Subject: Self-driving pallet stacker for our bottling warehouses

We move full pallets from the palletisers to floor stacks and racks. Drivers are hard to find for the night shift, so we want an electric pallet stacker that drives itself. We would take 300 a year for our own sites and our sister companies.

The load is 2,000 kg with its centre 600 mm from the fork face. Our pallets are 1,000 x 1,200 mm (EN 13698-2), open at the bottom and entered from the 1,000 mm side. There the opening is 100 mm high, with 710 mm between the outer blocks. The forks must reach at least 2,400 mm, within 40 s when laden. Sprinklers hang low over the conveyors, so no part of the truck may rise above its travelling height until the forks are at 1,200 mm.

In travelling order the truck must be no wider than the pallet, no longer than 2,500 mm and no higher than 2,350 mm. Empty, it changes floors in a goods lift that allows 1,450 kg.

It should travel at 1.5 m/s on the level and start fully laden on a 4% ramp, with the load low. The halls are dry, at 5 to 40 °C. The concrete is out of flat by up to 8 mm over a truck's length. We change the routes several times a year and don't want to touch the floor for that. Pallets must be set down within 10 mm of their place.

A truck handles about ten pallets an hour, each carried 60 m and lifted to the top, and must work three hours between charges. Over its life it should make 250,000 lifts with the full load.

People walk in the same aisles, so ISO 3691-4 applies. When guidance is down, one person on foot must be able to drive the truck (ISO 3691-1).

## Design

**Where the load stands**

Two tonnes at 600 mm in front of the fork face decide the layout. A counterbalanced truck has 1,300 mm of body left beside 1,200 mm forks. With its front axle 150 mm behind the fork face, the load tips it with 2,000 x 750 = 1.5 million kg mm. A 1,450 kg truck centred 650 mm back holds only 1,450 x 500 = 0.73 million. Legs on either side of the pallet would carry the load, but they make the truck wider than the pallet. So the legs run under the forks, inside the pallet's opening. The load wheels' pivot lies 640 mm in front of the fork face. A plate that senses the pallet holds it about 40 mm off that face, so I reckon with the load's centre right over the pivot. The price is that the truck only serves open-bottomed pallets.

The opening is 100 mm high and I lower the forks to 90. Their deck is 8 mm thick, which leaves a leg 50 mm thick between 28 and 78 mm above the floor. Each leg is one flame-cut S355 plate. About 11.7 kN at its load wheels, 680 mm from the 115 mm wide waist, gives 11,700 x 680 / (115 x 50² / 6) = 166 MPa, half the yield of plate that thick. Each leg ends in a rocker with two 85 mm polyurethane wheels that share the load.

The forks are 680 mm over both, for the 710 mm opening. Each is a deck 185 mm wide on a bent skirt of 20 x 55 mm bar. The heel takes 9,810 N x 640 mm = 6.28 kN m. For 250,000 lifts, a weld of class 71 may see 71 x (2,000,000 / 250,000)^(1/3) = 142 MPa. Deck and skirt alone exceed that. A 70 mm skirt would leave 12 mm under the fork, so I weld a 10 x 30 mm bar, 350 mm long, inside each side of the skirt at its lower edge. That gives 6.28e6 x 36.6 / 1.81e6 = 127 MPa.

**Rising without growing**

A single mast for 2,400 mm would stand higher than the 2,350 mm allowed. A plain two-stage mast grows as soon as the forks rise: with the forks at 1,200 mm it has already grown by 555 mm. I therefore separate the stages. The carriage first climbs 1,300 mm inside the inner mast, then the inner mast climbs 1,300 mm in the outer one. Closed, the mast is 1,790 mm high, and the forks reach 90 + 2,600 = 2,690 mm.

A direct ram for the first stage would stand above the mast when extended. Instead a central ram of 650 mm stroke lifts two sheaves, and two leaf chains double its travel. Each chain carries 2,200 x 9.81 / 2 = 10.8 kN and breaks at 66 kN. Two side cylinders behind the uprights lift the inner mast directly.

One pump feeds all three, so the areas must set the order. The central 70 mm bore needs 2 x 2,200 x 9.81 / 3,848 mm² = 11.2 MPa, or 112 bar. The two 35 mm bores need 2,370 x 9.81 / 1,924 mm² = 12.1 MPa, or 121 bar, so they wait. The relief valve opens at 150 bar. At 85 mm/s the flow is 1,924 x 85 = 0.164 l/s, which takes 2.0 kW at 121 bar; the pump motor has 3 kW.

Carriage rollers stand 330 mm apart. The load hangs 725 mm in front of the chains, so each of the four sees about 22 kN; they are rated at 68 kN. The mast's own rollers see about 26 kN.

**One driven wheel on an uneven floor**

Two castors, the load rockers and a rigid drive wheel would leave the drive wheel hanging over a hollow. The whole drive therefore slides on two upright posts, 15 mm down and 10 mm up, pressed by four springs. I plan about 4.8 kN of spring force, still to be measured.

The laden truck weighs 3,275 kg. Starting on 4% with 2.5% rolling resistance takes 3,275 x 9.81 x 0.065 = 2.09 kN. The 1.5 kW motor drives the 230 mm wheel through 78/21 x 46/8 = 21.4 to 1. Its peak of 318 N m at the wheel gives 318 / 0.115 = 2.77 kN. With the drive's own weight the tyre carries about 5.7 kN, so it needs a friction of 0.37. At 1.5 m/s the motor turns 6% above its rated 2,500 rpm, which I accept. The 20 N m brake can hold 20 x 21.4 / 0.115 = 3.7 kN, about as much as the tyre can grip.

Turning the wheel on the spot takes about 0.7 x 5,700 x 0.019 = 76 N m. The steering motor, with 40 to 1 and a 20 to 100 tooth pair, gives 160 N m rated. A four-point slewing ring of 250 mm carries the unit.

**Finding the way among people**

Magnets or wires would mean floor work at every new route, so a navigation lidar stands on a bridge at the top, where it looks over the closed mast. A draw-wire encoder reads the carriage's height. A safety scanner looks out through a slot in the guard at the drive end. Contact edges run round the guard and along both flanks, and there are two stop buttons. Each of the safety relay's two channels opens one contactor and cuts the supply of brake and lowering valve.

For driving by hand there is a tiller. In manual mode the truck drives only with it between 12° and 70° of tilt. I allow for 300 N at the grips.

**How it is made and put together**

At 300 a year, frame, mast and carriage are welded mostly from S355 plate and channel, cut by laser, flame or saw. Covers and boxes are bent sheet. The gear case is sand cast in grey iron, because one piece must hold bearings, oil and seals; it has draft and 3 mm of stock on the machined faces. Pins, glands and pistons are turned. Cowl and tiller head are moulded, as their shapes are closed and curved. Motors, gear motor, slewing ring, rollers, chains, power pack, battery, sensors and controllers are bought.

The motor's phase cables loop over its top, which lets the drive steer and spring. The fork cable runs over a pulley on the central ram, and a spring reel takes up the mast's travel. Oil reaches the central cylinder through the hollow right ram.

The drive is built as a unit and lowered into the chassis. Then come power pack and controllers, outer mast, side cylinders, inner mast and carriage, after them tiller, covers and battery, and last the scanner's guard, the hood under the lidar and the control box. Two bolted stops keep the carriage in. For service, the battery rolls out sideways through a door.

**Check against the brief**

- 2,000 kg at 600 mm: met by calculation at leg, heel, chains and rollers; to be proof-tested. The side rams' buckling at full stroke and the upright flanges under the rollers still have to be worked out.
- Pallet entry: met on flat concrete, 680 in 710 mm and 90 in 100 mm. A floor 8 mm out of flat can leave only 2 mm of height, so entry there isn't shown until I have worked out how the forks tilt on it.
- Fork height: met, 2,690 mm for 2,400. I estimate that the tips sink 30 mm under load.
- No growth below 1,200 mm: to be tested with cold oil. The pressures allow it up to 1,390 mm, but they differ by only 9 bar, and the central cylinder's oil passes through the right side cylinder first. The pressure lost on that way must be calculated before; if it nears 9 bar, the pipe must be wider or a valve must hold the side cylinders back.
- Laden lift in 40 s: 2,600 / 85 = 31 s; to be tested.
- Length 2,258 of 2,500, width 844 of 1,000 and height 2,096 of 2,350 mm: met.
- Mass: 1,275 kg estimated, of 1,450; to be weighed.
- 1.5 m/s and the 4% ramp: met by calculation, as rolling takes 0.80 kN x 1.5 m/s = 1.2 kW of the motor's 1.5; grip on a dusty floor to be tested.
- 5 to 40 °C: not shown. How warm motors, controllers and battery get in a hall at 40 °C is still to be calculated.
- Floor 8 mm out of flat: met for the driven wheel's contact, as it can drop 15 mm; its springs press less there, so its grip is to be tested. The castors are unsprung, so one may leave the floor; to be tested, and if the truck rocks, they need a balancing link.
- Routes without floor work: met, as the lidar needs nothing in the floor.
- Set-down within 10 mm: to be tested. The raised mast hides part of the lidar's view, so its error in that state must be determined first.
- Three hours' work: about 60 Wh a pallet (58 kJ of lifting at half efficiency, the rest for driving) and 150 W for electronics make 2.3 kWh, from a 4.3 kWh battery; to be tested.
- 250,000 lifts: the heel weld gives 2,000,000 x (71/127)³ = 350,000. It still lies where the moment is greatest, so its toes are ground and crack-tested. Life of the whole truck: to be tested.
- ISO 3691-4: not met toward the forks; the rest of it, and 3691-1, to be assessed. Toward the forks there are only photo-eyes at the tips, so in automatic mode the safety relay holds that direction to 0.3 m/s, from which the 3.7 kN brake, once closed, stops 3,275 kg in about 40 mm. That direction still needs its own assessment. Before release it also needs safety scanners that stop the truck for a person, with or without a load; their place, where they see past a pallet wider than the truck, is still open.
- 300 a year: processes chosen for it; moulds not costed.

The weakest point is sideways stability: the load wheels are only 495 mm apart, so with a raised load the truck may only creep into place, at a speed that tilt tests must set. The draw-wire encoder is not safety-rated, so it can't be trusted to hold the truck to that. A safety-rated switch on the left upright therefore looks at the carriage plate, and loses sight of it once the forks stand about 210 mm high. From there on the safety relay enforces the creeping speed, under the tiller too; a broken lead has the same effect. The model does not yet have the safety scanners toward the forks.

design.py (build123d, millimetres) builds the pieces and their assembly, and ends with product, the parts list, where each made piece names the folder of its shop programs. Its other words: bodies: what moves as one, the first standing still; joins: how the copies of a body hold; joints: a tree, each at 0 in the pose drawn; stops: copies that meet at the end of a range; loops: pins that close a linkage; couples: gears, screws, belts and cables; followers: pushed along until they touch; rolls: how it runs on the floor; springs: their two ends; cables: drawn only; order: each copy with the way it comes from, and how far; show: about six seconds of the product at work; along: threaded on before the wire is fixed; carries: the load of its use; yearly: how many are made in a year; spec: the ratings, loads, sizes and flows of such a product; drives: what moves each axis; tools: tool points with their payload. Part 1 of 7:

FILE: design.py
"""Laser-guided pallet stacker, 2,000 kg. x points to the fork tips, y to the truck's left, z up."""

import math
from functools import cache

from build123d import *


# ---------------------------------------------------------------- chassis
HALF = 400  # half the body's width
SIDE_T, SKIRT_T, COVER_T = 10, 6, 2
CLEARANCE, SKIRT_TOP, LEDGE_Z, DECK_Z = 35, 250, 662, 808
NOSE_X, CREASE_X, SIDE_END = -210, 70, 498
NOSE_R, NOSE_ARC, CORNER_R, TAPER = 1800, 9, 110, 5  # plan: a flat arc, a corner, a tapering flank
SEAM_FOOT, SEAM_LEAN = 98, 7.2  # the red cover's end: distance behind the crease, and its lean
BULKHEAD_X, BULKHEAD_T, BULKHEAD_TOP = 102, 10, 800
FRONT_WALL_X, FRONT_WALL_T, FRONT_WALL_TOP = 330, 20, 765
FLOOR_Z, FLOOR_T = 90, 8
DOOR_X, SILL_Z, DOOR_W, DOOR_H, DOOR_T, DOOR_GAP = 221, 123, 240, 618, 4, 2
HOOK_DX, HOOK_T = 70, 10
LATCH_X, LATCH_Z, LATCH_EDGE, LATCH_HOLE = 215, 708, [(18, -36), (10, 48)], (-14, -55)
LATCH_OPEN, LATCH_STUD = 63, (6, 12)  # the stud ends the turn both ways
LID_X, LID_L, LID_H, LID_SLOPE, LID_T = 105, 250, 28, 9, 2
LID_PIVOT_X, LID_PIVOT_Z, LID_EAR_Y, LID_EAR_T = 345, 785, 355, 4
LID_WASHER_T, LID_SPRING_H, LID_GRIP = 1, 2, (36, 110, 28)  # friction pivots, and the hand slot: place, length, width
# The forks are 680 over both, and enter the 1,000 mm side of an EN 13698-2 pallet of 1,000 x 1,200; for that they stand 50 inside the carriage's edges
LEG_Y, LEG_W, LEG_H, LEG_TOP, LEG_END = 247.5, 100, 50, 78, 1155
CHEEK_X, CHEEK_T, LEG_ROOT_W, LEG_FLARE = 1000, 15, 130, (540, 70)  # the flare's corner and radius
LEG_PLAY = 3, 5.5  # a side, to a fork's heel bars: at the heel, and toward their tips
LEG_WAIST = 550, 570, 80  # where the inner edge draws in for them: from, to and radius
LOAD_X, LOAD_D, LOAD_W, TANDEM, ROCKER_Z, ROCKER_T, AXLE_D = 1260, 85, 70, 110, 48, 10, 20
ROCK, ROCK_STOP, ROCK_STOP_X = 8, (40, 12, 10), 55  # the rockers swing over a step of 15, then lie flat on blocks: length, width, height, and their middle
SHELF_Y, SHELF_Z, SHELF_T = 160, 190, 20
CASTOR_Y, CASTOR_D, CASTOR_TRAIL, CASTOR_HOLES = 275, 130, 30, (105, 80)
COVER_SCREW_Y, COVER_SCREW_Z = 213, 284
DATA_PLATE, DATA_PLATE_AT, DATA_RIVETS, RIVET_D = (110, 78, 1), (-60, 180), (98, 68), 3  # on the right flank, from the crease
COVER_REST_Z = 600
EDGE_X, EDGE_L, EDGE_CAP, EDGE_Z, EDGE_SCREWS = -95, 555, 70, 63, (100, 270, 440)
EDGE_LEAD_X, RAIL_SECTION = 85, [(13, 0), (13, 9), (7, 9), (7, 7), (11, 7), (11, 2)]
BLOCK_Y, BLOCK_L, BLOCK_W, BLOCK_H, LUG_T = 365, 80, 50, 60, 20  # where the mast is bolted on
BATTERY, BATTERY_Z, BATTERY_STOP = (212, 624, 575), SILL_Z + 2, (120, 30, 50)  # 24 V traction battery tray
BAY_L, BAY_ROLLER_D, BAY_ROLLER_L = FRONT_WALL_X - BULKHEAD_X - BULKHEAD_T, 30, 200  # the battery rolls out through the door
BAY_ROLLERS = [(y, BATTERY_Z - BAY_ROLLER_D / 2) for y in (-280, -90, 90, 280)]
PLUG_Y, PLUG_Z, PLUGS = -295, BATTERY_Z + BATTERY[2] + 17, [(-33, 70, 24, 62), (35, 50, 18, 55)]  # x, width, height and length of each
CHARGE_X, CHARGE_Z = 220, 300
# cable and hose ways (y, z, diameter; the shelf's is x, y, diameter)
POWER_WAY, SIGNAL_WAY, HOSE_WAY, SENSOR_WAY = (-150, 742, 60), (250, 740, 60), (135, 64, 30), (-163, 58, 20)
SCANNER_WAY, MAST_WAY, SHELF_WAY = (95, 110, 25), (190, 722, 45), (74, 372, 20)
GROMMET_L = 15  # in plate
HOSE_THREAD, HOSE_NUT = (20, 11), (24, 15, 40)  # DIN 3861 cone, size 12S: thread and its grip; the hose nut's flats, height, and length with its ferrule
TEE_STUB, TEE_NUT, TEE_BODY, TEE_OUT, TEE_PITCH = 44, (27, 8), (60, 28, 36), 22, 32

# ---------------------------------------------------------------- cowl
COWL_T, COWL_END, COWL_BEVEL, COWL_DECK = 3.5, 102, 28, 815
COWL_FILLET = 2  # in the inside corners of cowl and cap
RIM_LINE = [(-240, 621), (-170, 627, 100), (-100, 653, 40), (-14, 787, 50), (CREASE_X, DECK_Z), (140, DECK_Z)]
TOP_LINE = [(-240, 643), (-182, 650, 60), (-117, 674, 30), (-30, 811, 70), (68, 834, 300), (140, 834)]
CONSOLE_LINE = [(-204, 600), (-218, 795, 200), (-205, 876, 55), (-100, 871, 300), (10, 850, 300), (140, 832)]
CAP_SEAM = [(-240, 900), (-158, 822), (-140, 650), (-140, 590)]
CONSOLE_HALF, CONSOLE_DRAFT, CONSOLE_BEVEL = 126, 2.5, 15
CONSOLE_SCREW, CONSOLE_PLUG, CLIP_X, DECK_STOP = (-89, 829), (-146, 815), -140, (48, -190)
DECK_KEY, SCOOP_Y, SCOOP_BLENDS = (48, -230), 300, (35, 10)
DASH_FOOT, DASH_HALF, DASH_BRIDGE, DASH_SEAM = -57, 268, 14, (2, 0.8)  # the seam round the dash panel, and its width and depth
CAP_RIB_X, CAP_SCREW_Y, CAP_SCREW_Z = -188, 60, 825

# ---------------------------------------------------------------- scanner guard (x from the nose)
GUARD_T, GUARD_Z, GUARD_TOP, GUARD_SLOPE = 4, 80, 229, 17
GUARD_FRONT, GUARD_CORNER, GUARD_KNEE, GUARD_BACK = -195, -135, -77, 29
GUARD_HALF, GUARD_FACE = 318, 178
SCAN_Z, SCAN_H, SCANNER_X, SCANNER_HOLES = 143, 34, -120, (60, 80)
BUMPER_WAY = (GUARD_FRONT + 40, -150, 14)
EAR_Y, EAR_W, EAR_BOLTS = 138, 40, (SCAN_Z, 239)
BUMPER_Z, BUMPER_H, BUMPER_DEPTH, BUMPER_BOLT, BUMPER_SCREWS = 51, 28, 37, (87, 100), (-140, 0, 140)

# ---------------------------------------------------------------- drive unit (about the steering axis)
STEER_X, WHEEL_D, WHEEL_W, WHEEL_PCD = -51, 230, 75, 76
AXLE_Z = WHEEL_D / 2
SPUR_M, SPUR_TEETH, SPUR_Z, SPUR_W = 1.5, (21, 78), 250, 18
BEVEL_M, BEVEL_TEETH, CROWN_KEY, CROWN_KEY_AT = 3, (8, 46), (8, 7, 40), (11, 77)
CROWN_SEAT = 30.05  # the crown wheel is warmed and pressed on: the fit alone holds 500 N m, and the brake gives 430
BEVEL_SHIFT, BEVEL_ADDENDA, BEVEL_FACE = 0.45, (1.25, 0.45), 0.3  # in modules; the teeth's length as a share of the cone's
PINION_Y = SPUR_M * sum(SPUR_TEETH) / 2
DRUM_R, DRUM_BORE, DRUM_Y, DRUM_END, BOSS_R, BOSS_Y = 86, 146, 42, 112, 46, 8
PINION_FOOT, PAN_Z, PAN_FLOOR, PAN_TOP = 192, 236, 246, 276
PEDESTAL, NECK_HALF, RIB_T, RIB_FILLET = (70, 43, 110), 34, 13, 5  # between drum and pan: half width, front and back; a neck, and two ribs that reach under the pan's walls
TAPER_W, CONE_W, CUP_W = 15.25, 14, 12  # the pinion runs in two bearings 30204, back to back
BORE_CLIP, BORE_CLIP_T, SHIM_T, FILLER = (49.5, 1.85), 1.75, 0.5, (-14, 133)  # a circlip DIN 472 backs each cup
BREATHER_VENT = 3  # the way through the filler's plug, which holds a sintered filter
BORE_CLIP_ZS = (PINION_FOOT + TAPER_W, SPUR_Z - TAPER_W - BORE_CLIP_T)
BORE_GROOVE_ZS = (BORE_CLIP_ZS[0] + BORE_CLIP_T - BORE_CLIP[1], BORE_CLIP_ZS[1])
SHAFT_CLIPS = {16: (15.2, 1, 2.2), 25: (23.9, 1.2, 3)}  # DIN 471: groove, thickness and width
KEY_DEPTH = {5: 3, 6: 3.5, 8: 4}  # DIN 6885: the seat in the shaft, by the key's width
PAN_PLAN = [(0, -36), (26, -33, 15), (80, 20, 20), (77, 116, 20), (40, 141, 40), (0, 147)]
PAN_SCREWS = [(s * x, y) for s in (1, -1) for x, y in ((66, 30), (60, 112))]
PAN_DOWELS, DOWEL, DOWEL_SLOT = [(-45, 8), (45, 8)], (10, 24), 12  # they fix the spur gears' centre distance; the second stands in a slot that points at the first
DRUM_FLOOR, CAST_STOCK, PAN_POCKETS = 50, 3, (124, 46)
WHEEL_SEAT, SEAL_SEAT, SHAFT_WAY, PINION_SEAT, PINION_SEAT_END = (72, 24 - SHIM_T), (62, 8), 56, 47, 182
PINION_BEARING = (20, PINION_SEAT, TAPER_W, CONE_W, CUP_W)
COVER_PCD, COVER_SCREWS = 159, (45, 135, 225, 315)
# Tapered roller bearing 30205: bore, outside, and the widths of whole, cone and cup. Its cup is pressed into the cover on the bench, so the cover goes on by hand.
COVER_BEARING, COVER_BEARING_Y = (25, 52, 16.25, 15, 13), 99
COVER_SHIM_Y = COVER_BEARING_Y + COVER_BEARING[2]
FLANGE_T, STEER_M, STEER_TEETH, STEER_W = 20, 2.5, (20, 100), 20
STEER_BORE, STEER_HUB, STEER_KEY = 25, (42, 46), (8, 7, 40)  # the pinion's hub, and its length with the teeth; it slides on, a circlip holds it, and the key bears 67 MPa at peak torque
STEER_Z = PAN_TOP + FLANGE_T
STEER_Y = -STEER_M * sum(STEER_TEETH) / 2
RING_Z, RING_H, RING_BORE, RING_D, RING_PCDS, RING_SPIGOT = STEER_Z + STEER_W, 32, 150, 250, (170, 232), 210
PLATE_Z, PLATE_T = RING_Z + 2 + RING_H, 20
MOTOR_Z, MOTOR_H, MOTOR_D, MOTOR_NOSE, MOTOR_SPIGOT, MOTOR_SHAFT = RING_Z + RING_H, 215, 150, 110, 60, 18
MOTOR_BOLTS, BRAKE_H, BRAKE_PCD, ENCODER_PCD = range(30, 360, 60), 45, 90, 66
ENCODER_HUB, SENSOR_HUB = (28, MOTOR_SHAFT, 32), (45, 35, 26)  # outside, bore and length of the hollow shafts of encoder and tiller sensor
GEARMOTOR_HOLES, GEARMOTOR_PILOT, GEARMOTOR_H = 66, 60, 250
# The flange's lobe lies under the home switch in every left turn and in no right turn, and meets a post at each end of the steering.
LOBE_R, LOBE, HOME_R, STEER_STOP, STOP_POST = 147, (30, 130), 140, 95, (25, 142.5)
DROP, RISE, POST_D, POST_FOOT, SLEEVE_D, SLEEVE_L, BUSH = 15, 10, 35, (56, 12), 55, 125, (41, 30)  # the drive slides on two upright posts
STUD_DX, STUD_Y, SPRING_L, SPRING_D, SPRING_WIRE = 85, 188, 84, 56, 7
GUIDE_STUDS, STOP_STUDS = [[(s * STUD_DX, s * way * STUD_Y) for s in (-1, 1)] for way in (1, -1)]

# ---------------------------------------------------------------- motor bay (y, z on the bulkhead)
HEAT_PLATE, HEAT_PLATE_T = (-375, 220, 515, 695), 8
HEAT_PLATE_SCREWS = [(y, z) for y in (-362, -100, 95) for z in (528, 682)]
UNITS = {  # y, z, width, height, depth
    "Traction controller": (-280, 605, 130, 170, 55),
    "Steering controller": (-162, 605, 90, 150, 45),
    "Pump controller": (162, 605, 100, 160, 55),
    "Contactor": (-54, 600, 76, 130, 60),
    "Fuse": (40, 600, 80, 110, 40),
}
SOCKET = 6  # a unit's sockets end this far inside its foot
PACK_Y, PACK_Z, PACK_OUT, PACK_MOTOR_H = 295, 466, 68, 180
PACK_SCREWS = [(s * 41, 22) for s in (-1, 1)]  # y and z of the valve block's two M10 threads; it is screwed on from the battery's bay
TANK, TANK_DOME = (226, 136, 236), (96, 170)  # with the dome behind the motor it holds 8.5 litres; the cylinders draw 5
FAN, FAN_HOLES, HORN = (-335, 300), 71.5, (-330, 430)

# ---------------------------------------------------------------- mast (x from the uprights' rear face)
MAST_X, MAST_TOP = 430, 1790
CHANNEL, OUTER_W = (120, 50, 16), 60  # the outer uprights have wider flanges
OUTER_Y, INNER_Y, INNER_Z = 335, 272, 85  # the webs' outer faces
LIP_Z, LIP_W = 690, 12
TIE_T, TOP_TIE, LOW_TIE = 8, (-110, 1465, 300, 40), (-78, 440, 200, 16)  # back, foot, height, bend radius
MAST_PLUG = (55, 1760)
SHROUD_X, SHROUD_Y, SHROUD_Z, SHROUD_T, SHROUD_BOLT_X, SHROUD_BOLTS = -62, 235, 700, 4, -15, (992, 1410)
SHROUD_CLIP = (272, 995)  # a thread for a harness clip
ROLLER_D, ROLLER_BORE, MAST_ROLLER_W, CARRIAGE_ROLLER_W = 87.7, 45, 43.5, 33.5  # mast rollers are sold graded to suit the channel
STUB_D, STUB_SHOULDER, ROLLER_SHIM = 40, 1.5, 1.5  # each roller is shimmed, from 0 to 3, until it stands 0.5 off the web
INNER_ROLLERS, CARRIAGE_ROLLERS = (123, 460), (128, 458)  # at rated load they press 700 and 730 MPa on their tracks
FOOT_Z, FOOT_T, MID_TIE_Z, HEAD_TIE_Z, INNER_TIE_T, INNER_TIE_HALF = 25, 20, 575, 1640, 25, 258
FREE_LIFT, MAST_LIFT = 1300, 1300
CATCH_Y, CATCH, CATCH_SCREWS, OVERRUN = 204, (-52, 20, 30, 20), (-38, -12), 5  # the carriage's stops: back, front, width, height
RAM_X, SIDE_RAM_X, SIDE_RAM_Y, SHEAVE_Z, SHEAVE_R, SHEAVE_W, CHAIN_Y = 55, -34, 297.5, 831, 50, 36, 69
PULLEY_Y, PULLEY_R, PULLEY_W, CROSSHEAD_H, JOURNAL_D = 108, 70, 28, 40, 35
PIPE_Y, PIPE_D, PIPE_CLAMP, PIPE_SCREWS = -165, 12, (37, 30, 13.5), 20  # the oil's way down the front of the ties, in DIN 3015 clamps
SADDLE_X, SADDLE, SADDLE_SCREWS, FORK_CABLE_D = -25, (44, 10), 28, 8  # let into the middle tie, so that it passes the control box with 27 for fingers
YOKE_Z, ADJUSTER_RISE, ADJUSTER_L, STEADY_Z, STEADY_T = 650, 18, 75, 670, 12
STEADY_RING_L = {"Centre": INNER_TIE_T, "Side": STEADY_T}
WELD_GROOVE, BEAD_ROOM = 4, 3  # a base is welded in a groove; its bead passes the steadies' holes, which split rings then close
CENTRE_PILOT, RAM_LEAD = (20, 10), (3, 20)  # the piston's seat in the centre ram; length and angle of the lead-in for the wiper
RAM_HEAD, RAM_THREAD, RAM_PILOT, RAM_RING_Z = (40, 25, 25), (20, 20), (16, 40), 33  # collar, its height, shank; then size and length
# ram, tube, collar, gland thread, foot spigot, piston length, foot, stroke, ram top
CYLINDERS = {
    "Centre": (60, 80, 86, 76, 25, 32, FOOT_Z + FOOT_T, FREE_LIFT / 2, SHEAVE_Z - CROSSHEAD_H / 2),
    "Side": (30, 45, 50, 42, 16, 120, LEG_TOP, MAST_LIFT, HEAD_TIE_Z - RAM_HEAD[1]),
}
TUBE_WALL, BASE_SPIGOT, COLLAR_H, GLAND_H, RELIEF = 5, 5, 25, 15, 2.65
COLLAR_SOCKET, LEAD_IN, UNDERCUT, FOOT_SPIGOT_L = 6, (1.5, 4.5), 8.5, {"Centre": 8, "Side": 12}
BASE_H, PORT_DROP, SPOT_FACE, PORT_THREAD, FEED_D, BONDED_T = {"Centre": 36, "Side": 50}, 22, (25, 3.5), 12, 8, 1.5
# The rated load needs 112 bar at the centre ram and 121 at the side rams (empty, 10 and 19), so the forks rise first; the relief valve leaves room for the drag of seals, rollers and hoses.
RELIEF_BAR = 150
SEAL, SEAL_Z, GUIDE_RING = (3, 7), -15, (1.5, 9.7)
ENCODER_X, ENCODER_Z, WIRE_Y, WIRE_Z = 505, LEG_TOP - LEG_H / 2, -125, 440  # draw-wire unit
WIRE_X = 540
REEL, REEL_D, REEL_OUT, REEL_HOLES = (PULLEY_Y + 65, 300), 150, -42, 176  # the fork cable's reel on the front wall
# The height switch (y, z) faces the carriage plate, below the pockets of the plate's guides, until the forks stand about 210 high; its lug's place and thickness, its gap and length
HEIGHT_SWITCH, HEIGHT_LUG, HEIGHT_GAP, HEIGHT_L = (354, 144), (100, 8), 5, 62

# ---------------------------------------------------------------- carriage (x from the fork face)
FACE_X, CARRIAGE_T, CARRIAGE_HALF, CARRIAGE_Z, CARRIAGE_TOP = 620, 40, 390, 25, 488
FORK_L, FORK_W, FORK_TOP, DECK_T, FORK_BAR, FORK_LIP = 1200, 185, 90, 8, (20, 55), 2
FORK_BAR_Z, FORK_NOSE = FORK_TOP - DECK_T - FORK_BAR[1] / 2, FORK_L - FORK_W / 2 - 5
HEEL_BAR, HEEL_TAPER = (350, 30, 10), (80, 8)  # inside each side of a fork's skirt: length, height, thickness; its taper's length and tip
HEEL_GAP = FORK_W - 2 * (FORK_LIP + FORK_BAR[0] + HEEL_BAR[2])  # between a fork's heel bars, and in the carriage plate behind them
SENSOR_NUT = 24, 4  # across flats and high
EYE_NUT_X = FORK_NOSE + math.sqrt((FORK_W / 2 - FORK_LIP - FORK_BAR[0]) ** 2 - (SENSOR_NUT[0] / 2) ** 2)
WINDOW = (172, 86)
DUCT, DUCT_L, EYE_WAY_X = (50, 12, 2), 880, 850
DUCT_SCREWS, FORK_HOLES = (140, 740), [(495, 0), (900, -10), (900, 10)]
ROLLER_PLATE_Y, ROLLER_PLATE_T, ANCHOR_Z, TONGUE = 219, 20, 55, (60, HEEL_GAP - 1)
FLAP_X, FLAP_T, FLAP_Z, FLAP_TRAVEL, FLAP_SWITCH = 28, 8, 108, 12, (0, 130)
FLAP_STOPS, BUFFER_D, GUIDE_L, JUNCTION = [(s * 120, FLAP_SWITCH[1]) for s in (-1, 1)], 20, 50, (152, 118)
FLAP_GUIDES, GUIDE_HOLE, GUIDE_ROOM = [(-368, 165), (368, 165)], 13, 22
FLAP_PIVOT_Y, FLAP_PIVOT_Z, FLAP_LUG_T, SWITCH_HOLE = 330, 460, 10, 18.5  # the load plate hangs on two pivots
SHOE, SHOE_L, SHOE_Z = (50, 15, 3), 600, 137  # stands proud of the plate by more than its travel, level with a pallet's deck

# ---------------------------------------------------------------- tiller (about its pivot)
TILLER_X, PIVOT_Z, TILT = -14, 928, 82
BRACKET_Z, BRACKET_T, BRACKET_FOOT_T, BRACKET_BOLTS = 770, 8, 10, [(y, z) for y in (-80, 80) for z in (715, 748)]
COLUMN_Z, COLUMN_TOP, COLUMN_D, COLUMN_PCD, SHAFT_D = 750, 848, 80, 96, 40
TAB_WASHER_T, TAB_W, TAB_SLOT_Z, TAB_SLOT, NUT_SLOT = 1.25, 5.7, -5, (7, 3, 18), (6, 2.5)  # the slots in shaft (DIN 5406) and nut (DIN 981): width, depth, length
COLUMN_R, SWIVEL, SWIVEL_SLOT = 56, 90, (46.5, 11, 9)  # radius, width and depth of the slot that ends the swivel
TURRET_D, TURRET_TOP, TURRET_SLOT, SLOT_DEPTH, TILLER_CHEEK_T, TILLER_CHEEK_R = 110, 897, 57, 27, 12, 35
TURRET_SCREW_Z = 883
ARM_X, ARM_Z, ARM_TOP, ARM_SECTION, KNUCKLE_T = -28, 40, 238, (40, 55, 3), 8
PIVOT_D, STOP_R, STOP_ANGLE, STRUT_TOP = 16, 26, 215, 150
# A cam on each knuckle covers its switch between these tilts; above and below them the truck brakes (ISO 3691-1)
DRIVE_TILTS, CAM_R, TILT_SWITCH, TILT_SWITCH_Y, TILT_SWITCH_HOLES = (12, 70), 46, (34, 16, 10), 20, 24
NECK_Z, BARREL, BARREL_R, SPINE_HALF, HEAD_WALL = 180, (-43, 230), 44, 33, 3
SPINE_ROWS = [(0, 0, 23.4, 31.5), (35, -3, 30, 33), (120, -21, 37, 33), (230, -43, 43, 33)]  # z, x, half depth, half width
THROTTLE_TURN, THROTTLE_SQUARE = 25, (7, 17)  # the shaft's square ends: across and long
THROTTLE_WAY, KEYPAD_WAY, BUTTERFLY_T, BUTTERFLY_FILLET, POD_FILLET = 11, 7, 2.5, 1.5, 1
SHUT_OFF = 4  # the lean of an edge on which the halves of a mould shut
BELLY_LINE, BELLY_ROOM = [(-56, -10), (-54, 46, 45), (39, 61, 8), (45, -10)], (-2.1, 1.8, 47)  # from the throttle's shaft: the flap's side view, and the circle that it leaves free
BELLY_PIVOT, BELLY_PIN, BELLY_SWING, BELLY_TRAVEL = (33, 38.5), (3, 65), 5, 3  # the flap hangs on a pin at its front, and a rib presses the switch
BELLY_LUG_Y, BELLY_REST_Z, BELLY_HEM = 28, 29, 23
GRIP_D, GRIP_END, HEAD_LEAN, GRIP_SWEEP = 30, 63, 11, 6
# Screws that go in from the front (1) and from behind (-1): y, z and the depth of the pilot hole, then the heights of those in the arm
SHELL_SCREWS, ARM_SCREWS = {1: [(55, 75, 26), (82, 222, 15)], -1: [(122, 99, 19)]}, {1: (16, 46), -1: (16,)}
THROTTLE_EAR = (16, -34)
GRIP_LOOP = [(166, 146), (174, 175), (162, 204), (125, 219), (58, 222)]  # y, z
POD_ROWS = [(12, 46, 14, 8), (40, 76, 25, 13), (80, 123, 28, 16), (120, 165, 28, 18), (140, 181, 27, 18), (149, 186, 23, 18), (153, 188, 19, 18)]  # z, reach, half depths

# ---------------------------------------------------------------- control box (from its back and bottom)
BOX_Z, BOX_H, BOX_DEPTH, BOX_HALF, BOX_FACE, BOX_T, BACK_T = 1148, 299, 141, 330, 256, 2, 3
FASCIA_Z, FASCIA_DROP = 175, 68
DISPLAY, DISPLAY_Z, BUTTON_YS, BUTTON_Z, PANEL_HOLE = (198, 92), 219, (90, 30, -30, -90), 147, 22.5
SIDE_LAMP, BOX_STOP, BOX_KEY, BOX_SCREW_X, BOX_SCREWS = (-48, 236), (-44, 103), (-48, 43), -14, (72, 273)
BOX_BOLTS = [(y, z) for y in (-280, 280) for z in (40, 260)]
BOX_WAY, CONDUIT = (254, 150, 30), (295, 100, 22)
BOX_UNITS = {  # y, z, width, height, depth
    "Guidance computer": (60, 150, 200, 200, 56),
    "Safety relay": (200, 200, 56, 110, 70),
    "Converter": (200, 70, 60, 70, 40),
    "Radio": (-140, 220, 110, 70, 35),
}
BOARD, BOARD_AT, STANDOFF = (140, 100, 1.6), (-150, 100), 10
BOARD_HOLES = [(x, y) for x in (-65, 0, 65) for y in (-45, 45)]
BOARD_PLUGS = [(-52, -30), (-52, 15), (-42, 35), (-18, 35), (18, 35), (42, 35), (52, 12), (52, -20)]  # computer, display, four buttons, two side lamps

# ---------------------------------------------------------------- hood (from its back and bottom)
HOOD_Z, HOOD_H, HOOD_HALF, HOOD_T, BEZEL_T = 1464, 299, 275, 3, 2
ROOF_END, HOOD_NOSE, FACE_FOOT, FACE_TILT, BEZEL_L = -154, 247, -48, 32, 238
BEZEL_SCREW_Y, BEZEL_SCREWS, TRAY_HALF = 261, (33, 217), 212
TRAY_LINE = [(-155, 176), (-115, 158), (-48, 102), (-48, 8)]
HOOD_BOLTS = [(y, z) for y in (-200, 200) for z in (70, 160)]
BRIDGE_X, BRIDGE_L, BRIDGE_HALF, BRIDGE_H, BRIDGE_T, BRIDGE_FOOT = -70, 100, 113, 222, 4, 34
LIDAR_HOLES, SPOT, COLUMN_AT, ANTENNA_AT, ROOF_WAY = 60, (-172, 0), (-95, -190), (-16, -258), (-30, 0, 25)
ANTENNA_H = 42
GYRO, GYRO_AT, GYRO_HOLES = (60, 58, 26), (-20, -76), 36  # under the bridge's top

UP, DOWN, FORE, AFT, LEFT, RIGHT = (0, 0, 1), (0, 0, -1), (1, 0, 0), (-1, 0, 0), (0, 1, 0), (0, -1, 0)
SIDES = (-1, 1)  # right, left
STAND, HANG = (Align.CENTER, Align.CENTER, Align.MIN), (Align.CENTER, Align.CENTER, Align.MAX)
PITCH = {3: 0.5, 4: 0.7, 5: 0.8, 6: 1, 8: 1.25, 10: 1.5, 12: 1.75, 16: 2, 20: 2.5}
CLEAR = {3: 3.4, 4: 4.5, 5: 5.5, 6: 6.6, 8: 9, 10: 11, 12: 13.5, 16: 17.5}
CAP_HEAD = {3: 5.5, 4: 7, 5: 8.5, 6: 10, 8: 13, 10: 16, 12: 18, 16: 24}
BACKLASH = 0.08  # of the module
GRIP_FIT, RING_FIT = 0.02, 0.01  # a pressed shaft's radius is this much over its bore's; the fit of a bearing ring or a thin-rimmed pinion is lighter
SLIP_FIT = 0.01  # a shaft's radius is this much under the bore that is pushed on by hand
CLINCH, WELD_NUT = {5: (6.4, 8.7, 2), 6: (8.7, 11, 4)}, (8, 14, 6.5)  # hole, body and height; thread, flats and height


# ================================================================ drawing aids
def sin(degrees):
    return math.sin(math.radians(degrees))


def cos(degrees):
    return math.cos(math.radians(degrees))


def tan(degrees):
    return math.tan(math.radians(degrees))


def at(x=0, y=0, z=0, way=UP):
    """A place whose z axis points along way; where that is level, its y axis points up."""
    way = Vector(way).normalized()
    across = Vector(UP).cross(way)
    return Location(Plane((x, y, z), across if across.length > 1e-6 else FORE, way))


def circle_of(diameter, angles):
    return [(diameter / 2 * cos(a), diameter / 2 * sin(a)) for a in angles]


def grid_of(dx, dy):
    return [(i * dx / 2, j * dy / 2) for i in SIDES for j in SIDES]


def mirrored(half):
    """The corners of a half outline that lies on +x, and those of the other half."""
    return [*half, *[(-x, *rest) for x, *rest in reversed(half) if x]]


def offset_line(corners, distance):
    """An open line of corners (x, y[, radius]), moved to its left by distance."""
    points = [Vector(c[0], c[1]) for c in corners]
    ways = [(b - a).normalized() for a, b in zip(points, points[1:])]
    moved = []
    for corner, point, a, b in zip(corners, points, [ways[0], *ways], [*ways, ways[-1]]):
        point += Vector(-a.Y - b.Y, a.X + b.X) * (distance / (1 + a.dot(b)))
        moved.append((point.X, point.Y, *[r - math.copysign(1, a.cross(b).Z) * distance for r in corner[2:]]))
    return moved


class Outline(BaseSketchObject):
    """A polygon of corners (x, y), (x, y, radius) or (x, y, -chamfer)."""

    def __init__(self, *corners, mode=Mode.ADD):
        points, spans = [Vector(c[0], c[1]) for c in corners], []
        for k, (corner, point) in enumerate(zip(corners, points)):
            size = corner[2] if len(corner) > 2 else 0
            a, b = (points[k - 1] - point).normalized(), (points[(k + 1) % len(points)] - point).normalized()
            half = math.degrees(math.acos(max(-1, min(1, a.dot(b))))) / 2
            reach = size / tan(half) if size > 0 else -size
            crown = [point + (a + b).normalized() * (size / sin(half) - size)] if size > 0 else []
            spans.append([point + a * reach, *crown, point + b * reach])
        edges = []
        for span, following in zip(spans, spans[1:] + spans[:1]):
            if len(span) == 3:
                edges.append(Edge.make_three_point_arc(*span))
            elif (span[0] - span[1]).length > 1e-6:
                edges.append(Edge.make_line(*span))
            if (span[-1] - following[0]).length > 1e-6:
                edges.append(Edge.make_line(span[-1], following[0]))
        face = Face(Wire(edges))
        super().__init__(face if face.normal_at().Z > 0 else -face, 0, None, mode)


class Sector(BaseSketchObject):
    """A slice of a disc, between two angles."""

    def __init__(self, radius, start, end):
        rim = Edge.make_three_point_arc(*circle_of(2 * radius, (start, (start + end) / 2, end)))
        super().__init__(Face(Wire([Edge.make_line((0, 0), rim @ 0), rim, Edge.make_line(rim @ 1, (0, 0))])), 0, None, Mode.ADD)


def strip(corners, thickness):
    """The section of a bent sheet: the corners are its right face, with their radii."""
    Outline(*corners, *reversed(offset_line(corners, thickness)))


def span(x0, x1, y0, y1, mode=Mode.ADD, radius=0):
    Outline((x0, y0, radius), (x1, y0, radius), (x1, y1, radius), (x0, y1, radius), mode=mode)


def block(x0, x1, y0, y1, z0, z1, mode=Mode.ADD):
    with Locations(((x0 + x1) / 2, (y0 + y1) / 2, (z0 + z1) / 2)):
        Box(abs(x1 - x0), abs(y1 - y0), abs(z1 - z0), mode=mode)


def rod(diameter, length, *places, mode=Mode.ADD):
    with Locations(*places or [(0, 0, 0)]):
        Cylinder(diameter / 2, length, align=STAND, mode=mode)


def circles(diameter, *places):
    with Locations(*places or [(0, 0)]):
        Circle(diameter / 2, mode=Mode.SUBTRACT)


def drilled(diameter, depth, *places, mouth=0):
    """Holes that run down each place's z axis; mouth is the diameter of a 90 degree countersink."""
    with Locations(*places):
        Cylinder(diameter / 2, depth, align=HANG, mode=Mode.SUBTRACT)
        if mouth:
            Cone(diameter / 2, mouth / 2, (mouth - diameter) / 2, align=HANG, mode=Mode.SUBTRACT)


def reamed(diameter, depth, *places):
    drilled(diameter, depth, *places, mouth=diameter + 1)


def countersunk(size, depth, *places):
    drilled(CLEAR[size], depth, *places, mouth=2.24 * size)


def tapped(size, depth, *places, pitch=None):
    """Blind threads, with the tap drill three pitches deeper."""
    pitch = pitch or PITCH[size]
    drilled(size, depth, *places)
    drilled(size - pitch, depth + 3 * pitch, *places)


def turned(*corners):
    """A half section (radius, z) for revolve."""
    with BuildSketch(Plane.XZ) as section:
        Outline(*corners)
    return section.sketch


def toothed(module, teeth):
    """The outline of an involute spur gear, with a tooth on +x."""
    pitch_r = module * teeth / 2
    base, tip, root = pitch_r * cos(20), pitch_r + module, pitch_r - 1.25 * module

    def flank(radius, middle, side):
        pressure = math.acos(min(1, base / radius))
        half = (math.pi / 2 - BACKLASH) / teeth + tan(20) - math.radians(20) - math.tan(pressure) + pressure
        return Vector(radius, 0).rotate(Axis.Z, middle + side * math.degrees(half))

    start, step = max(base, root), 360 / teeth
    radii = [start + (tip - start) * f for f in (0, 0.45, 1)]
    with BuildSketch() as gear:
        with BuildLine():
            for middle in (k * step for k in range(teeth)):
                for side in SIDES:
                    ThreePointArc(*[flank(r, middle, side) for r in radii])
                    if root < start:
                        Line(flank(root, middle, side), flank(start, middle, side))
                RadiusArc(flank(tip, middle, -1), flank(tip, middle, 1), -tip)
                RadiusArc(flank(root, middle, 1), flank(root, middle + step, -1), -root)
        make_face()
    return gear.sketch


def plan_line(inset=0):
    """The body's plan from the left crease round the nose to the right crease, as corners with radii."""
    arc_reach, corner_turn = NOSE_R * tan(NOSE_ARC), 90 - TAPER - NOSE_ARC
    end_x, end_y = NOSE_X + NOSE_R * (1 - cos(NOSE_ARC)), NOSE_R * sin(NOSE_ARC)
    run = (HALF - end_y - (CREASE_X - end_x) * tan(TAPER)) / (cos(NOSE_ARC) - sin(NOSE_ARC) * tan(TAPER))
    corner_x, corner_y = end_x + run * sin(NOSE_ARC), end_y + run * cos(NOSE_ARC)
    assert run > CORNER_R * tan(corner_turn / 2) + SKIRT_T
    corners = [(CREASE_X, HALF), (corner_x, corner_y, CORNER_R), (end_x - arc_reach * sin(NOSE_ARC), 0, NOSE_R)]
    return offset_line(corners + [(x, -y, *r) for x, y, *r in corners[1::-1]], inset)


def on_nose(y, z, out=0):
    """The place on the nose's outer face at y and z, with its z axis pointing out."""
    way = Vector(-math.sqrt(NOSE_R**2 - y**2), y).normalized()
    return at(*(Vector(NOSE_X + NOSE_R, 0, z) + way * (NOSE_R + out)), way)


def flank_plane(side):
    """The tapering flank: x runs forward from the crease, y up."""
    return Plane((CREASE_X, side * HALF, 0), (cos(TAPER), side * sin(TAPER), 0), (side * sin(TAPER), -cos(TAPER), 0))


def seam_x(z):
    return -SEAM_FOOT + (z - SKIRT_TOP) * tan(SEAM_LEAN)


def lid_line(x):
    return DECK_Z - (x - LID_X) * tan(LID_SLOPE)


# ================================================================ chassis
def side_plate_outline():
    Outline((CREASE_X, CLEARANCE), (SIDE_END, CLEARANCE), (SIDE_END, LEDGE_Z), (443, LEDGE_Z, 8),
            (380, lid_line(380), 40), (LID_X, DECK_Z), (CREASE_X, DECK_Z))
    circles(5, *[(x, EDGE_Z) for x in EDGE_SCREWS])
    circles(10, (EDGE_LEAD_X, EDGE_Z))


def make_right_side_plate():
    with BuildPart() as plate:
        with BuildSketch():
            side_plate_outline()
            span(DOOR_X - DOOR_W / 2, DOOR_X + DOOR_W / 2, SILL_Z, SILL_Z + DOOR_H, Mode.SUBTRACT, 2)
        extrude(amount=SIDE_T)
    return plate.part


def make_left_side_plate():
    with BuildPart() as plate:
        with BuildSketch():
            side_plate_outline()
            with Locations((CHARGE_X, CHARGE_Z)):  # window and screws of the charging contacts
                RectangleRounded(120, 80, 6, mode=Mode.SUBTRACT)
                circles(6, *grid_of(150, 60))
        extrude(amount=SIDE_T)
    return plate.part


def on_data_plate(x=0, y=0):
    return Location(flank_plane(-1)) * Pos(DATA_PLATE_AT[0] + x, DATA_PLATE_AT[1] + y)


def make_skirt():
    with BuildPart() as skirt:
        with BuildSketch(Plane.XY.offset(CLEARANCE)):
            strip(plan_line(), SKIRT_T)
        extrude(amount=SKIRT_TOP - CLEARANCE)
        for side in SIDES:  # quarter panels beside the red cover
            with BuildSketch(flank_plane(side)):
                Outline((-SEAM_FOOT, SKIRT_TOP), (0, SKIRT_TOP), (0, DECK_Z - 0.3), (seam_x(DECK_Z - 7.5), DECK_Z - 7.5))
            extrude(amount=side * SKIRT_T)
            with BuildSketch(flank_plane(side)):  # the seam's root gap
                span(-SKIRT_T * tan(TAPER), 5, 0, DECK_Z)
            extrude(amount=2 * SKIRT_T, both=True, mode=Mode.SUBTRACT)
        drilled(CLEAR[8], SKIRT_T + 2, *[on_nose(s * EAR_Y, z, 1) for s in SIDES for z in EAR_BOLTS])
        drilled(SCANNER_WAY[2], SKIRT_T + 2, on_nose(*SCANNER_WAY[:2], 1))
        drilled(RIVET_D + 0.2, SKIRT_T, *[on_data_plate(x, y) for x, y in grid_of(*DATA_RIVETS)])
    return skirt.part


def make_data_plate():
    with BuildPart() as plate:
        with BuildSketch():
            RectangleRounded(*DATA_PLATE[:2], 4)
            circles(RIVET_D + 0.2, *grid_of(*DATA_RIVETS))
        extrude(amount=DATA_PLATE[2])
    return plate.part


def make_cover_tab():
    with BuildPart() as tab:
        with BuildSketch():
            span(-15, 15, SKIRT_TOP - COVER_SCREW_Z, 15)
            circles(6)
        extrude(amount=-8)
    return tab.part


def make_bulkhead():
    with BuildPart() as wall:
        with BuildSketch():
            span(SIDE_T - HALF, HALF - SIDE_T, CLEARANCE, BULKHEAD_TOP)
            for y, z, diameter in (POWER_WAY, SIGNAL_WAY, HOSE_WAY, SENSOR_WAY):
                circles(diameter, (y, z))
            circles(8, *HEAT_PLATE_SCREWS, HORN)
            circles(10, *BRACKET_BOLTS)
            with Locations(FAN):
                circles(4, *grid_of(FAN_HOLES, FAN_HOLES))
                with GridLocations(0, 24, 1, 3):  # too narrow for a finger
                    SlotOverall(60, 11, mode=Mode.SUBTRACT)
        extrude(amount=BULKHEAD_T)
        countersunk(6, BULKHEAD_T, *[at(y, z, 0, DOWN) for y, z in BAY_ROLLERS])
        countersunk(10, BULKHEAD_T, *[(PACK_Y + y, PACK_Z + z, BULKHEAD_T) for y, z in PACK_SCREWS])
    return wall.part


def make_front_wall():
    with BuildPart() as wall:
        with BuildSketch():
            span(SIDE_T - HALF, HALF - SIDE_T, CLEARANCE, FRONT_WALL_TOP)
            for side in SIDES:  # it stands on the legs
                span(side * (LEG_Y - LEG_ROOT_W / 2 - 0.3), side * HALF, 0, LEG_TOP, Mode.SUBTRACT)
            circles(HOSE_THREAD[0] + 0.5, HOSE_WAY[:2])  # for the tee
            circles(SENSOR_WAY[2], SENSOR_WAY[:2])
            circles(MAST_WAY[2], MAST_WAY[:2])
            circles(6, *[(REEL[0], REEL[1] + s * REEL_HOLES / 2) for s in SIDES])
        extrude(amount=FRONT_WALL_T)
        countersunk(6, FRONT_WALL_T, *[(y, z, FRONT_WALL_T) for y, z in BAY_ROLLERS])
    return wall.part


def make_battery_floor():
    with BuildPart() as floor:
        with BuildSketch():
            Rectangle(BAY_L, 2 * (HALF - SIDE_T))
            circles(8, *[(i * 40, s * (BATTERY[1] + BATTERY_STOP[1] + 1) / 2) for i in SIDES for s in SIDES])
        extrude(amount=FLOOR_T)
    return floor.part


def make_battery_stop():
    with BuildPart() as stop:
        with BuildSketch():
            Rectangle(*BATTERY_STOP[:2])
            circles(CLEAR[8], (-40, 0), (40, 0))
        extrude(amount=BATTERY_STOP[2])
    return stop.part


def make_shelf():  # carries a castor and two of the drive's studs
    with BuildPart() as shelf:
        with BuildSketch():
            Outline((BULKHEAD_X, HALF - SIDE_T), (CREASE_X, HALF - SIDE_T), *plan_line(SKIRT_T + 0.2)[1:-1], (BULKHEAD_X, -HALF))
            span(NOSE_X, BULKHEAD_X, -HALF, SHELF_Y, Mode.SUBTRACT)
            with Locations((STEER_X, CASTOR_Y)):
                circles(10, *grid_of(*CASTOR_HOLES))
            circles(CLEAR[16], *[(STEER_X + s * STUD_DX, STUD_Y) for s in SIDES])
            circles(SHELF_WAY[2], SHELF_WAY[:2])
        extrude(amount=SHELF_T)
    return shelf.part

def make_leg():  # the left one, and turned over the right; one plate that widens where the mast bends it most
    start, root, outer = BULKHEAD_X + BULKHEAD_T, LEG_ROOT_W / 2, HALF - SIDE_T - LEG_Y
    waist, shank = [HEEL_GAP / 2 - play for play in LEG_PLAY]
    neck = [(CHEEK_X - 60, shank, 60), (CHEEK_X - 15, LEG_W / 2, 60), (LEG_END, LEG_W / 2)]
    with BuildPart() as leg:
        with BuildSketch():
            Outline((start, -root), (LEG_WAIST[0], -root), (LEG_WAIST[1], -waist, LEG_WAIST[2]), *[(x, -y, *r) for x, y, *r in neck], *neck[::-1],
                    (LEG_FLARE[0], waist, LEG_FLARE[1]), (SIDE_END, outer), (start, outer))
        extrude(amount=LEG_H / 2, both=True)
        seats = [at(MAST_X + SIDE_RAM_X, SIDE_RAM_Y - LEG_Y, s * LEG_H / 2, (0, 0, s)) for s in SIDES]
        drilled(CYLINDERS["Side"][4], LEG_H, *seats, mouth=22.4)  # the side cylinder's spigot from above, its screw from below
        tapped(6, 14, *[at(ENCODER_X + s * 38, -root, 0, RIGHT) for s in SIDES])
    return leg.part


def make_leg_cheek():  # about the rocker's pin
    start, top, nose = CHEEK_X - LOAD_X, LEG_TOP - ROCKER_Z, ROCK_STOP_X + ROCK_STOP[0] / 2 + 5
    with BuildPart() as cheek:
        with BuildSketch():
            Outline((start, top - LEG_H), (-70, top - LEG_H, 40), (-35, -26, 40), (30, -26, 40), (nose, 0, 15), (nose, top, 3), (start, top))
        extrude(amount=CHEEK_T)
        reamed(AXLE_D, CHEEK_T, (0, 0, CHEEK_T))
        drilled(8, top, at(0, top, CHEEK_T / 2, LEFT))
    return cheek.part


def make_rocker_stop():  # welded inside a cheek, flush with its top
    with BuildPart() as stop:
        Box(*ROCK_STOP, align=HANG)
    return stop.part


def make_rocker_plate():  # each arm's top slopes by the swing, and so lands flat on its stop
    drop, land = LOAD_D / 2 - ROCKER_Z, LEG_TOP - ROCK_STOP[2] - ROCKER_Z
    r = land - TANDEM / 2 * sin(ROCK) - drop * cos(ROCK)
    end, ridge = TANDEM / 2 + r, land / cos(ROCK)
    with BuildPart() as plate:
        with BuildSketch():
            Outline(*mirrored([(end, drop - r, r), (end, ridge - end * tan(ROCK), r), (0, ridge)]))
            Circle(24)
        extrude(amount=ROCKER_T)
        reamed(AXLE_D, ROCKER_T, (0, 0, ROCKER_T))
        reamed(16, ROCKER_T, *[(s * TANDEM / 2, drop, ROCKER_T) for s in SIDES])
    return plate.part


def make_load_axle():  # its necks are pressed into the rocker plates
    shoulder, end = LEG_W / 2 - 1 - ROCKER_T, LEG_W / 2 - 1
    with BuildPart() as axle:
        half = [(8 + GRIP_FIT, shoulder), (8 + GRIP_FIT, end, -0.8), (0, end)]
        revolve(turned(*[(r, -z, *c) for r, z, *c in half[::-1]], (AXLE_D / 2, -shoulder, -0.5), (AXLE_D / 2, shoulder, -0.5), *half), Axis.Z)
    return axle.part


def ring(outer, inner, length, lead=0.4):
    """A turned sleeve or washer."""
    with BuildPart() as sleeve:
        revolve(turned((inner / 2, 0, -lead), (outer / 2, 0, -lead), (outer / 2, length, -lead), (inner / 2, length, -lead)), Axis.Z)
    return sleeve.part


def pin(diameter, length):
    with BuildPart() as plain:
        revolve(turned((0, 0), (diameter / 2, 0, -1), (diameter / 2, length, -1), (0, length)), Axis.Z)
    return plain.part


def make_wheel_spacer():
    return ring(28, AXLE_D + 0.2, LEG_W / 2 - 1 - ROCKER_T - LOAD_W / 2)


def make_rocker_pin():
    return pin(AXLE_D - 0.06, LEG_W + 2 * CHEEK_T)


def make_mast_block():
    with BuildPart() as seat:
        Box(BLOCK_H, BLOCK_W, BLOCK_L, align=HANG)
        tapped(16, 30, (0, 0, 0))
    return seat.part


# ================================================================ covers
def rim_cutter(above):
    """All that lies above or below the line where red cover and cowl meet."""
    far = 1000 if above else 500
    with BuildSketch(Plane.XZ) as side:
        Outline(*RIM_LINE, (RIM_LINE[-1][0], far), (RIM_LINE[0][0], far))
    return side.sketch


def make_red_cover():
    with BuildPart(mode=Mode.PRIVATE) as blank:
        with BuildSketch(Plane.XY.offset(SKIRT_TOP + 1)):
            Outline(*plan_line())
        extrude(amount=DECK_Z - SKIRT_TOP)
        extrude(rim_cutter(True), HALF + 50, both=True, mode=Mode.SUBTRACT)
        with BuildSketch(Plane.XZ):
            Outline(*[(CREASE_X + (seam_x(z) - 1.5) * cos(TAPER), z) for z in (SKIRT_TOP, 850)], (100, 850), (100, SKIRT_TOP))
        extrude(amount=HALF + 50, both=True, mode=Mode.SUBTRACT)
    skin = [face for face in blank.faces() if abs(face.normal_at().Z) < 0.01]
    with BuildPart() as cover:
        add(Solid.thicken(Shell(skin), -COVER_T))
        drilled(CLEAR[6], COVER_T + 2, *[on_nose(s * COVER_SCREW_Y, COVER_SCREW_Z, 1) for s in SIDES])
    return cover.part


def console_half(z):
    return CONSOLE_HALF - (z - 600) * tan(CONSOLE_DRAFT)


def on_console(x, z, side, out=0):
    way = Vector(0, side * cos(CONSOLE_DRAFT), sin(CONSOLE_DRAFT))
    return at(*(Vector(x, side * console_half(z), z) + way * out), way)


def clip_place():
    (x0, z0, _), (x1, z1, _) = CONSOLE_LINE[2:4]
    return at(CLIP_X, 0, z0 + (CLIP_X - x0) * (z1 - z0) / (x1 - x0), (z0 - z1, 0, x1 - x0)) * Rot(0, 0, -90)


@cache
def console_body(wall, taper=0):
    """The tiller console as a solid, smaller all round by wall; taper narrows its rear for the cap's mould."""
    line = offset_line(CONSOLE_LINE, -wall)
    with BuildPart() as console:
        with BuildSketch(Plane.XZ):
            Outline((line[0][0], 600), *line[1:-1], (140, line[-1][1]), (140, 600))
        extrude(amount=CONSOLE_HALF + 20, both=True)
        for side in SIDES:
            face = Plane(on_console(CAP_SEAM[-1][0], 700, side, -wall) * Rot(0, side * taper, 0))
            split(bisect_by=face, keep=Keep.BOTTOM)
        flanks = [f for f in console.faces() if abs(f.normal_at().Y) > 0.9]
        chamfer([e for f in flanks for e in f.edges() if e.center().Z > 601 and e.center().X < 139], CONSOLE_BEVEL - 0.6 * wall)
    return console.part


def scoop(wall, side):
    """The hollow beside the console, which runs out into the raised rim."""
    with BuildPart() as hollow:
        for y, back, lift in ((60, 0, 0), (SCOOP_Y + wall / 2, 0, 0), (366 + wall / 2, 75, 30)):
            line = offset_line([(-200 - back, 680), (-92 - back, 684, SCOOP_BLENDS[0]), (-2 - back, COWL_DECK + lift, SCOOP_BLENDS[1]), (150, COWL_DECK + lift)], -wall)
            with BuildSketch(Plane.XZ.offset(-side * y)):
                Outline(*line, (150, 900), (line[0][0], 900))
        loft(ruled=True)
    return hollow.part


def console_foot(body, wall):
    """The edges in which the console's flanks stand on the cowl."""
    return [e for e in body.edges() if abs(abs((p := e @ 0.5).Y) + wall - console_half(p.Z)) < 0.05
            and CONSOLE_LINE[0][0] + CONSOLE_BEVEL < p.X < COWL_END and 601 < p.Z < COWL_DECK + 1]


@cache
def cowl_body(wall):
    """The cowl as a solid that stands on z = 600, smaller all round by wall."""
    plan = offset_line([(140, HALF + (140 - CREASE_X) * tan(TAPER)), *plan_line()[1:-1], (140, -HALF - (140 - CREASE_X) * tan(TAPER))], wall - 4)
    with BuildPart() as body:
        with BuildSketch(Plane.XY.offset(600)):
            Outline(*plan)
        extrude(amount=300)
        with BuildSketch(Plane.XZ):
            Outline(*offset_line(TOP_LINE, -wall), (140, 500), (-240, 500))
        extrude(amount=HALF + 50, both=True, mode=Mode.INTERSECT)
        top = [f for f in body.faces() if f.normal_at().Z > 0.1]
        upright = [f for f in body.faces() if abs(f.normal_at().Z) < 0.01 and f.normal_at().X < 0.9]
        rim = [e for f in top for e in f.edges() if any(e.is_same(other) for g in upright for other in g.edges())]
        chamfer(rim, COWL_BEVEL - 0.66 * wall)
        for side in SIDES:
            add(scoop(wall, side), mode=Mode.SUBTRACT)
        add(console_body(wall))
        if not wall:  # the outside's hollow corners: at the console's foot, and along the scoops' sides
            fillet(console_foot(body, wall), COWL_FILLET)
            fillet([e for e in body.edges() if abs(abs(e.center().Y) - SCOOP_Y) < 0.01], COWL_FILLET)
    return body.part


def rounded_room(body):
    """The hollow of cowl or cap: a body that is smaller by wall and fillet, grown by the fillet."""
    return offset(body, COWL_FILLET, mode=Mode.PRIVATE)


@cache
def dash_seam():
    """A groove that runs round the dash panel on either side, and over the console."""
    width, depth = DASH_SEAM
    with BuildPart() as seam:
        with BuildSketch(Plane.XY.offset(700)):
            for side in SIDES:
                strip([(DASH_FOOT, side * (console_half(700) + 1)), (DASH_FOOT, side * DASH_HALF, 15), (140, side * DASH_HALF)][::side], width)
        extrude(amount=200)
        block(DASH_BRIDGE, DASH_BRIDGE + width, -CONSOLE_HALF, CONSOLE_HALF, COWL_DECK + 2, 900)
        add(cowl_body(0), mode=Mode.INTERSECT)
        add(cowl_body(depth), mode=Mode.SUBTRACT)
    return seam.part


def cap_region(gap=0):
    """The side view of all that belongs to the console's cap."""
    with BuildSketch(Plane.XZ) as side:
        Outline(*offset_line(CAP_SEAM, -gap), (-260, 590), (-260, 900))
    return side.sketch


@cache
def cowl_moulding():
    with BuildPart(mode=Mode.PRIVATE) as room:
        add(rounded_room(cowl_body(COWL_T + COWL_FILLET)))
        split(bisect_by=Plane.YZ.offset(COWL_END + 2), keep=Keep.BOTTOM)
        fillet(console_foot(room, COWL_T), COWL_T + COWL_FILLET)
    with BuildPart() as cowl:
        add(cowl_body(0))
        add(room.part, mode=Mode.SUBTRACT)
        add(dash_seam(), mode=Mode.SUBTRACT)
        extrude(rim_cutter(False), HALF + 50, both=True, mode=Mode.SUBTRACT)
        with BuildSketch(Plane.XZ):
            Outline((COWL_END - 3, 790), (COWL_END, 850), (200, 850), (200, 790))
        extrude(amount=HALF + 50, both=True, mode=Mode.SUBTRACT)
        add(cap_opening(), mode=Mode.SUBTRACT)
        for side in SIDES:  # tabs for the cap's screws
            with BuildSketch(Plane.XY.offset(CAP_SCREW_Z - 10)), Locations((CAP_RIB_X + 1.2, side * CAP_SCREW_Y)):
                Rectangle(2, 22)
            add(extrude(amount=60, taper=-0.7, mode=Mode.PRIVATE) & console_body(COWL_T / 2))
        with Locations((TILLER_X, 0, 830)):
            Cone(TURRET_D / 2 + 3, TURRET_D / 2 + 2, 40, align=STAND, mode=Mode.SUBTRACT)
    return cowl.part


def make_cowl():
    with BuildPart() as cowl:
        add(cowl_moulding())
        drilled(CLEAR[4], 6, *[at(CAP_RIB_X + 4, s * CAP_SCREW_Y, CAP_SCREW_Z, FORE) for s in SIDES])
        drilled(PANEL_HOLE, COWL_T + 2, *[(x, y, COWL_DECK + 1) for x, y in (DECK_STOP, DECK_KEY)])
        drilled(8, COWL_T, clip_place())
        for side in SIDES:
            drilled(CLEAR[8], COWL_T, on_console(*CONSOLE_SCREW, side))
            drilled(12, COWL_T, on_console(*CONSOLE_PLUG, side))
    return cowl.part


@cache
def cap_opening():
    with BuildPart() as opening:
        extrude(cap_region(), CONSOLE_HALF + 20, both=True)
        with BuildSketch(Plane.YZ):
            Outline(*mirrored([(console_half(590) + 0.5, 590), (console_half(900) + 0.5, 900)]))
        extrude(amount=300, both=True, mode=Mode.INTERSECT)
    return opening.part


def make_console_cap():
    with BuildPart() as cap:
        add(console_body(0, 1))
        add(rounded_room(console_body(COWL_T + COWL_FILLET, 1)), mode=Mode.SUBTRACT)
        extrude(cap_region(1), CONSOLE_HALF + 20, both=True, mode=Mode.INTERSECT)
        extrude(rim_cutter(False), HALF, both=True, mode=Mode.SUBTRACT)
        with Locations(*[at(CAP_RIB_X, s * CAP_SCREW_Y, CAP_SCREW_Z, FORE) for s in SIDES]):  # screw bosses
            Cone(4.8, 4.2, 23.5, align=HANG)
            Cone(1.6, 1.75, 22, align=HANG, mode=Mode.SUBTRACT)
    return cap.part


def make_battery_lid():  # x runs down its slope from the rear edge
    edge = HALF - LID_H * 1.2
    with BuildPart() as lid:
        with BuildSketch(Plane.YZ):
            strip([(HALF, LID_T * cos(40)), (edge, LID_H, 4), (-edge, LID_H, 4), (-HALF, LID_T * cos(40))], LID_T)
        extrude(amount=LID_L)
        block(0, 4, -edge + 4, edge - 4, 0, LID_H, Mode.SUBTRACT)
        with BuildSketch(Plane.XZ):  # rear flange
            strip([(5, LID_H), (0, LID_H, 4), (0, 4)], LID_T)
        extrude(amount=edge - 7, both=True)
        with BuildSketch(Plane.XY.offset(LID_H)), Locations((LID_GRIP[0], 0)):
            SlotOverall(*LID_GRIP[1:], rotation=90)
        extrude(amount=-LID_T, mode=Mode.SUBTRACT)
        for side in SIDES:  # notches at the pivots
            block(LID_L - 20, LID_L, side * (edge - 4), side * (HALF + 1), -1, LID_H, Mode.SUBTRACT)
    return lid.part
